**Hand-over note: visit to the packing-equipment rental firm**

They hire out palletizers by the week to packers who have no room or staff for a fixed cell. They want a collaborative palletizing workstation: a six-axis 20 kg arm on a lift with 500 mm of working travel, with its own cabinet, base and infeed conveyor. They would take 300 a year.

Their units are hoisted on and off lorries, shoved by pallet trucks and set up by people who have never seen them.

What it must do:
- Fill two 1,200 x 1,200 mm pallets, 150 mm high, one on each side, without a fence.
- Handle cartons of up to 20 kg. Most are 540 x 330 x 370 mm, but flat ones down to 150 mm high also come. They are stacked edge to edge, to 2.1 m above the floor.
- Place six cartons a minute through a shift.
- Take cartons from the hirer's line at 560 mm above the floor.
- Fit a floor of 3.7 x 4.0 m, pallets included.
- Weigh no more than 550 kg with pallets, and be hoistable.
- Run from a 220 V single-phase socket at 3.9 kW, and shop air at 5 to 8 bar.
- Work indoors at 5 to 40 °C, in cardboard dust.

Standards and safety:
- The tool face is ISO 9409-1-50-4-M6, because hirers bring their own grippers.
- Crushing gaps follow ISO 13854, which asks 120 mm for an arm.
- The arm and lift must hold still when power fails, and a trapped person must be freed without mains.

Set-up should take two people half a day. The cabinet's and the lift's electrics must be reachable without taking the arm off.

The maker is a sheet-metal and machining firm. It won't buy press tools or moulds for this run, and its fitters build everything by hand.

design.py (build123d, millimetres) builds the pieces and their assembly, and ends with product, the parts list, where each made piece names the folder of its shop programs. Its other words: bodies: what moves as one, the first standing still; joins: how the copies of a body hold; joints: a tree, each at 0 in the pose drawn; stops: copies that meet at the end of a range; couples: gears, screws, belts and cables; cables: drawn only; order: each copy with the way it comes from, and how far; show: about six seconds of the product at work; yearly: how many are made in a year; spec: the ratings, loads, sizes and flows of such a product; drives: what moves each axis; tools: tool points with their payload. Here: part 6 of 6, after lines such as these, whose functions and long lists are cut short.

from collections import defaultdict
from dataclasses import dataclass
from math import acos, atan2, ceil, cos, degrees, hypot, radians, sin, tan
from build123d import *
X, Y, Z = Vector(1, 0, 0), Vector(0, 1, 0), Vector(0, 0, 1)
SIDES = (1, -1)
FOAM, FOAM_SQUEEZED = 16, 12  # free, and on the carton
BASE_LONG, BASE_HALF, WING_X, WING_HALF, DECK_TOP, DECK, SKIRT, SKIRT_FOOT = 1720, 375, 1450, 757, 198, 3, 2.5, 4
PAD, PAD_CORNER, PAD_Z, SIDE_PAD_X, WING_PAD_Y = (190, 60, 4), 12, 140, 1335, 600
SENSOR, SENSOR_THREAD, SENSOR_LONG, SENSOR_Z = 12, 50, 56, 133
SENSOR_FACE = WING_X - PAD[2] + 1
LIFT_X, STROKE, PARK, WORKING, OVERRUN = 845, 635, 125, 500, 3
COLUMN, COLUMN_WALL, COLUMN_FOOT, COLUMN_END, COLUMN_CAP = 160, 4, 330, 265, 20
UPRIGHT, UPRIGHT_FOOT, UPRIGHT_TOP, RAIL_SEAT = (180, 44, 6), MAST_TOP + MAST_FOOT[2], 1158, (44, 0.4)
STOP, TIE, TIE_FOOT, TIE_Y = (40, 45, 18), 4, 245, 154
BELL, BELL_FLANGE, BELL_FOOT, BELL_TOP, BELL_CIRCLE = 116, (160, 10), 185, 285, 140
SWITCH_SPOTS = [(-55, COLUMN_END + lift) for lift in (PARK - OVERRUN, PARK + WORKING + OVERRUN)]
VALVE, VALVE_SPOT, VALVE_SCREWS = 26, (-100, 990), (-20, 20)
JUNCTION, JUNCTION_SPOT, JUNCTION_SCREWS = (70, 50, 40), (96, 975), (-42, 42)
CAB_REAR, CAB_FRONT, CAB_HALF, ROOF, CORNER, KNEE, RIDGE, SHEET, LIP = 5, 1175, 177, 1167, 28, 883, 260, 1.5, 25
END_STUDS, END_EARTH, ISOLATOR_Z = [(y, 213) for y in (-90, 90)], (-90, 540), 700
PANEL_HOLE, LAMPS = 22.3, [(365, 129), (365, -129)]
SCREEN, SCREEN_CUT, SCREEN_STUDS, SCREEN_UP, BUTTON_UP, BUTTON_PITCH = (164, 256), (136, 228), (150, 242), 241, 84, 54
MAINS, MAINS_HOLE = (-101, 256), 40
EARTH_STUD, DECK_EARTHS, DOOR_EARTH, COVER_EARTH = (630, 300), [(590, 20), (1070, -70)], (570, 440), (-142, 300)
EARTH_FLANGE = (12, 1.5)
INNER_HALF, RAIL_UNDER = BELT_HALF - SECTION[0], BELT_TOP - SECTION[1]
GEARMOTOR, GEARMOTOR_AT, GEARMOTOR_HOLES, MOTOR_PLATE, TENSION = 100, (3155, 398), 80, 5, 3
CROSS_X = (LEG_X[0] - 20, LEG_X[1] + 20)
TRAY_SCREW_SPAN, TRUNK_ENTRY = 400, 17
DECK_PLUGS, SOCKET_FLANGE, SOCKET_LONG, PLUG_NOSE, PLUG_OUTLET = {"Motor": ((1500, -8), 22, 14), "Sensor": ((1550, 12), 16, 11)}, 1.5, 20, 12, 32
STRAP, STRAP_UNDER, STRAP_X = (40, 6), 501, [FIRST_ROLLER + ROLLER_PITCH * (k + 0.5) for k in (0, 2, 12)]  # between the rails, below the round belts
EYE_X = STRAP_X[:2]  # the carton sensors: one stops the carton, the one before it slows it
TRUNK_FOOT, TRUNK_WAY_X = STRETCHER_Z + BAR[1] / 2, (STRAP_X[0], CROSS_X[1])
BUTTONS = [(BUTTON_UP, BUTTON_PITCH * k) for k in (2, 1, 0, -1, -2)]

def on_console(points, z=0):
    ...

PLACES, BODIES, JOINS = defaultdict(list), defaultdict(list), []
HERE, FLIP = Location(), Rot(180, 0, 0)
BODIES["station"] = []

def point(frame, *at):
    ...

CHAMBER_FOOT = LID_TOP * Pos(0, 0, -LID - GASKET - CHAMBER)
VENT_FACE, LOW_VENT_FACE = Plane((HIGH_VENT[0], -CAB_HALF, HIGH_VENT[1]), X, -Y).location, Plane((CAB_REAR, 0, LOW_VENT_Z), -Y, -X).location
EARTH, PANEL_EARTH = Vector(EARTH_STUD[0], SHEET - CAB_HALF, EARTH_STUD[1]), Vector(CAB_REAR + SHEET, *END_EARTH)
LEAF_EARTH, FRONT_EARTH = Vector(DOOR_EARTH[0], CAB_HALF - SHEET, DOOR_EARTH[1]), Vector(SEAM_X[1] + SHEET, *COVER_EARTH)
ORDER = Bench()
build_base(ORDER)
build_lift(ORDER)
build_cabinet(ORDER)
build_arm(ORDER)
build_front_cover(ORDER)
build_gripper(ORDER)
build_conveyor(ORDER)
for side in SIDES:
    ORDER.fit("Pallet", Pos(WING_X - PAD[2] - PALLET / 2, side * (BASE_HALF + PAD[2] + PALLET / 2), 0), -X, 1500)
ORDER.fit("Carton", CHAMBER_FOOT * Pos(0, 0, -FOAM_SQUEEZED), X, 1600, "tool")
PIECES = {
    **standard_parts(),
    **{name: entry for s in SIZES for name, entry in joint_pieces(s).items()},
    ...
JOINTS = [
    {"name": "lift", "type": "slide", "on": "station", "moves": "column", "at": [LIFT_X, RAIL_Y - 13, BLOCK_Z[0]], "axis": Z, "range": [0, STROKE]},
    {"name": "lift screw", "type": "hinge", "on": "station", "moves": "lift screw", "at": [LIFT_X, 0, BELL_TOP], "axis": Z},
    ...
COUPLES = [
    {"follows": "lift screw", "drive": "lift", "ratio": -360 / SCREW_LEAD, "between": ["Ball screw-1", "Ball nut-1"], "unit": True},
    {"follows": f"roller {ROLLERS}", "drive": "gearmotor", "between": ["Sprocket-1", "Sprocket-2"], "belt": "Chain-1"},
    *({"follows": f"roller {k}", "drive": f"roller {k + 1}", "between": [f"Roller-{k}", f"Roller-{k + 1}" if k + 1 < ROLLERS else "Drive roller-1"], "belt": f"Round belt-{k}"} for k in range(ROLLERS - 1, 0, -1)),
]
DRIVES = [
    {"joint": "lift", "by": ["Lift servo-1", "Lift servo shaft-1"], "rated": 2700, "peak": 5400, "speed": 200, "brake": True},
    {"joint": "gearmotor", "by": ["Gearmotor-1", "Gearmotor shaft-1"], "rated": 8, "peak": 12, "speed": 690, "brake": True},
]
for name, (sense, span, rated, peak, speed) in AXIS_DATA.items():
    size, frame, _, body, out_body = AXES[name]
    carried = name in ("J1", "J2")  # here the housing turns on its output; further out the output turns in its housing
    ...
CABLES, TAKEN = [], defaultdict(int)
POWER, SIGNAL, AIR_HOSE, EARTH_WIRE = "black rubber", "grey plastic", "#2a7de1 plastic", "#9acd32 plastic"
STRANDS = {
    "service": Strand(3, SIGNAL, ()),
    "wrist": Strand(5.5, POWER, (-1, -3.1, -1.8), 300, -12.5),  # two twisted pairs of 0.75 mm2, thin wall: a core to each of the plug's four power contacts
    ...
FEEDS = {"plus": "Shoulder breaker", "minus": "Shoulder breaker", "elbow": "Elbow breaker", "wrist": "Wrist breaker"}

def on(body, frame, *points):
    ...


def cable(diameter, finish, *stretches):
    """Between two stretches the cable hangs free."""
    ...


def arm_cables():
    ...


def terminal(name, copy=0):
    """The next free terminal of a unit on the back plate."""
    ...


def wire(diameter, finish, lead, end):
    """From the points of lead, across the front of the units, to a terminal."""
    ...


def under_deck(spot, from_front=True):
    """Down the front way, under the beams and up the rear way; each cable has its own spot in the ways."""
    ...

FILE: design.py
def cabinet_cables():
    mast = LIFT_X + UPRIGHT[0] / 2 + TIE

    def to_bay(diameter, finish, spot, lead, end):
        below = under_deck(spot)
        lead = [Vector(p) for p in lead]
        wire(diameter, finish, lead + [Vector(below[0].X, below[0].Y, min(lead[-1].Z, 290))] + below, end)

    isolator = Vector(CAB_REAR + SHEET + 58, 0, ISOLATOR_Z)
    below = under_deck(10)
    cable(10, POWER, on("station", HERE, (CAB_FRONT - 16, *MAINS), (CAB_FRONT - 60, *MAINS), (below[0].X, below[0].Y, MAINS[1]), *below, isolator + Vector(60, 14, 12), isolator + Vector(0, 14, 12)))
    wire(8, POWER, [isolator + Vector(0, 14, -12), isolator + Vector(40, 14, -12)], terminal("Breaker"))
    for diameter, finish, start, end in (
        (8, POWER, ("Breaker",), ("Mains filter",)), (8, POWER, ("Mains filter",), ("Terminal row",)), (8, POWER, ("Terminal row",), ("Bus supply",)),
        (8, POWER, ("Terminal row",), ("Lift drive",)), (8, POWER, ("Terminal row",), ("Branch breaker",)), (6, POWER, ("Branch breaker",), ("Logic supply",)), (6, POWER, ("Branch breaker",), ("Conveyor drive",)),
        (14, POWER, ("Bus supply",), ("Contactor", 0)), (14, POWER, ("Contactor", 0), ("Contactor", 1)), (14, POWER, ("Contactor", 1), ("Brake shunt",)),
        *((STRANDS[name].diameter, POWER, ("Brake shunt",), (breaker,)) for name, breaker in FEEDS.items()),
        (4, SIGNAL, ("Logic supply",), ("Controller",)), (4, SIGNAL, ("Logic supply",), ("Safety relay",)), (4, SIGNAL, ("Logic supply",), ("IO module",)), (4, SIGNAL, ("Logic supply",), ("Release unit",)),
        (4, SIGNAL, ("Safety relay",), ("Contactor", 0)), (4, SIGNAL, ("Safety relay",), ("Contactor", 1)), (4, SIGNAL, ("Safety relay",), ("Lift drive",)), (4, SIGNAL, ("Safety relay",), ("Conveyor drive",)),
        (4, SIGNAL, ("Safety relay",), ("Controller",)), (4, SIGNAL, ("Release unit",), ("Lift drive",)),
        (4, POWER, ("Bus supply",), ("Terminal row",)), (4, POWER, ("Terminal row",), ("Safety relay",)), (4, POWER, ("Safety relay",), ("Release unit",)),
        (5, SIGNAL, ("Controller",), ("IO module",)), (5, SIGNAL, ("Controller",), ("Lift drive",)), (5, SIGNAL, ("Controller",), ("Conveyor drive",)),
    ):
        wire(diameter, finish, [terminal(*start)], terminal(*end))
    lug = EARTH_FLANGE[1] + 0.5
    wire(4, EARTH_WIRE, [EARTH + Vector(0, lug, 5), EARTH + Vector(0, 6, 35)], terminal("Terminal row"))
    wire(4, EARTH_WIRE, [PANEL_EARTH + Vector(lug, 0, 5), PANEL_EARTH + Vector(6, 0, 35), PANEL_EARTH + Vector(45, 0, 35)], terminal("Terminal row"))
    (rear_lug, front_lug), end = (Vector(x + 5, y, DECK_TOP + lug) for x, y in DECK_EARTHS), terminal("Terminal row")
    wire(4, EARTH_WIRE, [rear_lug, rear_lug + Vector(25, 0, 5), rear_lug + Vector(25, 0, 60)], terminal("Terminal row"))
    cable(4, EARTH_WIRE, on("station", HERE, front_lug, front_lug + Vector(25, 0, 5), front_lug + Vector(25, 0, 45)), on("station", HERE, FRONT_EARTH + Vector(45, 0, -35), FRONT_EARTH + Vector(6, 0, -35), FRONT_EARTH + Vector(lug, 0, -5)))
    cable(4, EARTH_WIRE, on("door", HERE, LEAF_EARTH + Vector(0, -lug, 5), LEAF_EARTH + Vector(0, -6, 35), LEAF_EARTH + Vector(0, -45, 35)), on("station", HERE, end + Vector(0, 130, 90), end + Y * 130, end))
    for spot, unit in zip(BUTTONS, ("IO module", "IO module", "Release unit", "Safety relay", "Safety relay")):  # mode, start, brake release, reset, stop
        wire(4, SIGNAL, on_console([spot], -36) + on_console([spot], -70), terminal(unit))
    for up, across in BUTTONS[:2]:  # the second contacts of mode and start allow parking
        wire(4, SIGNAL, on_console([(up + 5, across)], -36) + on_console([(up + 5, across)], -70), terminal("Lift drive"))
    wire(6, SIGNAL, on_console([(SCREEN_UP, 0)], -38) + on_console([(SCREEN_UP, 0)], -90), terminal("Controller"))
    for x, y in LAMPS:
        wire(4, SIGNAL, [Vector(x, y, ROOF - 36), Vector(x, y, ROOF - 70)], terminal("IO module"))
    wire(4, SIGNAL, [point(VENT_FACE, 0, -60, -14), point(VENT_FACE, 0, -90, -14)], terminal("IO module"))
    box_z = JUNCTION_SPOT[1] - JUNCTION[0] / 2
    lines = [(STRANDS[name].diameter, STRANDS[name].finish, unit) for name, unit in {**FEEDS, "bus": "Controller"}.items()] + [(4, POWER, "Release unit")]
    for k, ((diameter, finish, unit), spot) in enumerate(zip(lines, (15, 14, 13, 11, 7, 9))):
        y = JUNCTION_SPOT[0] + 8 * k - 20
        to_bay(diameter, finish, spot, [(mast + 14, y, box_z), (mast + 14, y, 400)], terminal(unit))
    to_bay(4, SIGNAL, 0, [(mast + 62, *VALVE_SPOT), (mast + 150, *VALVE_SPOT), (mast + 150, VALVE_SPOT[0], 450)], terminal("IO module"))
    tail = LIFT_X + COLUMN / 2 + 3 + SENSOR_LONG
    for spot, reach, (y, z) in zip((2, 3), (25, 45), SWITCH_SPOTS):
        to_bay(4, SIGNAL, spot, [(tail, y, z), (tail + reach, y, z), (tail + reach, y, 310)], terminal("Lift drive"))
    entry_z, leg_y, eye_tail = TRUNK_FOOT + TRUNK_ENTRY, INNER_HALF - 4, STRAP_UNDER + SENSOR_THREAD - SENSOR_LONG
    leads = [("Motor", 8, 0, [(GEARMOTOR_AT[0] - GEARMOTOR / 2, leg_y, GEARMOTOR_AT[1]), (CROSS_X[1], leg_y, GEARMOTOR_AT[1])])]
    leads += [("Sensor", 4, 0, [(EYE_X[0], 0, eye_tail), (EYE_X[0], 0, eye_tail - 14), (EYE_X[0], leg_y, eye_tail - 14)]),
              ("Sensor", 4, 4.2, [(EYE_X[1], 0, eye_tail), (EYE_X[1], 0, eye_tail - 14), (EYE_X[1], leg_y, eye_tail - 14), (EYE_X[0] + 4.2, leg_y, eye_tail - 14)])]
    for name, diameter, beside, lead in leads:
        x, ((plug_x, y), _, _) = lead[-1][0], DECK_PLUGS[name]
        y += (name == "Sensor") * 2.1 - beside
        cable(diameter, POWER if name == "Motor" else SIGNAL, on("station", HERE, *lead, (x, leg_y, entry_z), (x, y, entry_z), (plug_x + PLUG_OUTLET, y, entry_z)))
    for ((x, y), _, _), diameter, finish, spot in zip(DECK_PLUGS.values(), (8, 5), (POWER, SIGNAL), (5, 6)):
        rear = under_deck(spot, False)
        wire(diameter, finish, [Vector(x, y, DECK_TOP - SOCKET_LONG), Vector(x, y, rear[0].Z), Vector(x - 150, rear[0].Y, rear[0].Z)] + rear, terminal("Conveyor drive"))
    for k, spot in zip(SIDES, (12, 8)):
        rear, tail = under_deck(spot, False), SENSOR_FACE + SENSOR_LONG
        lead = [(tail, k * WING_PAD_Y, SENSOR_Z), (tail + 25, k * WING_PAD_Y, SENSOR_Z), (tail + 25, k * WING_PAD_Y, rear[0].Z), (tail + 25, rear[0].Y, rear[0].Z)]
        wire(4, SIGNAL, [Vector(p) for p in lead] + rear, terminal("IO module"))
    for diameter, finish, spot, y in ((7, POWER, 1, -6), (5, SIGNAL, 4, 6)):
        rear = under_deck(spot, False)
        wire(diameter, finish, [Vector(LIFT_X - 52, y, BELL_FOOT - 120), Vector(LIFT_X - 90, y, BELL_FOOT - 120)] + rear, terminal("Lift drive"))
    wire(4, POWER, [terminal("Logic supply")], terminal("Bus supply"))  # the one bond between 0 V and the bus's minus


arm_cables()
cabinet_cables()

product = {
    "name": "Collaborative palletizing workstation",
    "yearly": 300,
    "pieces": PIECES,
    "bodies": BODIES,
    "joins": JOINS,
    "joints": JOINTS,
    "stops": [{"joint": "lift", "at": at, "between": ["Block pad-1", buffer]} for at, buffer in ((0, "Buffer-1"), (STROKE, "Buffer-2"))],
    "couples": COUPLES,
    "drives": DRIVES,
    "tools": [{"on": "Foam pad-1", "at": point(CHAMBER_FOOT, 0, 0, -FOAM_SQUEEZED), "payload_kg": 20}],
    # 220 V single phase, 18 A: inlet, isolator, breaker with residual current trip, filter, terminal row; from there to the bus supply and the lift drive, and by the 6 A breaker to the logic supply and the conveyor drive.
    # Earth: a welded stud and a wire each for wall, end panel, door, deck and front cover; the conveyor has its own in the motor's cable. The arm carries 48 V at most.
    # 48 V, 62 A and 94 A for 3 s: bus supply, two contactors in series and the shunt regulator on 16 mm2; then three feeds, each with its breaker: 10 mm2 and 50 A to J1 and J2, 2.5 mm2 and 20 A to J3, 2 x 0.75 mm2 and 16 A to the wrist.
    # The bus carries the motors' power, not their phase currents: holding takes a few amperes, J1 and J2 at rated power take 70 A together for the second of a swing, and the controller plans all six within 90 A.
    # 24 V, 10 A: logic supply to controller, screen, safety relay, IO module and release unit, and from the controller (2 A, electronic fuse) with the CAN bus from board to board.
    # CAN ends in 120 ohms in the controller and on J6's board, whose solder jumper is shut; each board has a quartz clock.
    # Return: contactors and breakers open the plus only. Each board's bridges, logic and brake return by the minus of its own feed; the minus lines meet only in the cabinet, where one wire bonds them to the logic supply's 0 V.
    # Brakes, 48 V, 1.6 A: a line of their own from the bus supply, ahead of the contactors, by the fuse terminal, two safety relay contacts in series and the release unit to a core of the bus cable. It meets no bridge on any board.
    # J1 to J6: each board drives its motor and its brake, and reads both encoders; each has its own lead. The brakes get 24 V by pulses from their line, open one after another and are held at 12 V, 0.7 A in all. J6's board reads the vacuum switch.
    # Peak currents, at 70 %: J1 and J2 55 A x 0.143 Nm/A x 160 = 880 Nm; J3 32 A x 0.137 x 160 = 490 Nm; wrist 10 A x 0.153 x 100 = 107 Nm.
    # Lift: the lift drive feeds motor and brake by one cable, and reads the encoder, both safety switches, the key switch and the start button by five more.
    # Conveyor: its drive feeds motor, brake and encoder by one cable, and reads both carton sensors by another; each parts at a plug on the deck. IO module: valve, fan, lamps, selector, start button and pallet sensors, each by its own cable.
    # Stop button: two channels to the safety relay, which drops both contactors, the brakes' line and the torque of the lift drive and the conveyor drive, and tells the controller; all brakes close without current. The reset button starts it again.
    # Release button: while it is held, the release unit's battery feeds the brakes' line and the boards' logic; the bridges stay cut off by the contactors. The axis picked on the screen opens with its windings shorted, and creeps when pushed.
    # Air, 6 bar: fitting, filter, regulator, the branch before the oiler, valve (open without current, so that no carton drops), hose, manifold, ejector. The hoses are listed as cables
    # At -40 kPa the foam's 42 cells hold 1190 N. The vacuum switch reads two cells below their check valves and trips at -35 kPa, when twelve at least are sealed: 297 N against the carton's 196. With no carton it reads nothing.
    "cables": CABLES,
    "order": ORDER,
    "show": [
        {"move": {"lift": 400, "J2": -10, "J3": 5, "J4": 5, "gearmotor": -360}, "seconds": 1.5},
        {"move": {"J1": -78, "J6": 78, "J5": 8, "lift": 360, "gearmotor": -720}, "seconds": 1.5},
        {"move": {"lift": 130, "J2": 34.9, "J3": -18.8, "J4": -16.1, "J5": 0}, "seconds": 1.5},
        {"move": {"lift": 400, "J2": -10, "J3": 5, "J4": 5}, "seconds": 1.5},
        {"move": {"J1": 0, "J6": 0}, "seconds": 1},
        {"move": {"lift": 130, "J2": 8.1, "J3": -2, "J4": -6.1}, "seconds": 1.5},
    ],
    # 300 kg for the station with its lift, plus an estimated 70 for the conveyor, 5 for the gripper and 45 for pallets and carton
    "spec": {"grams": 420000, "volts": 220, "watts": 3900},
}
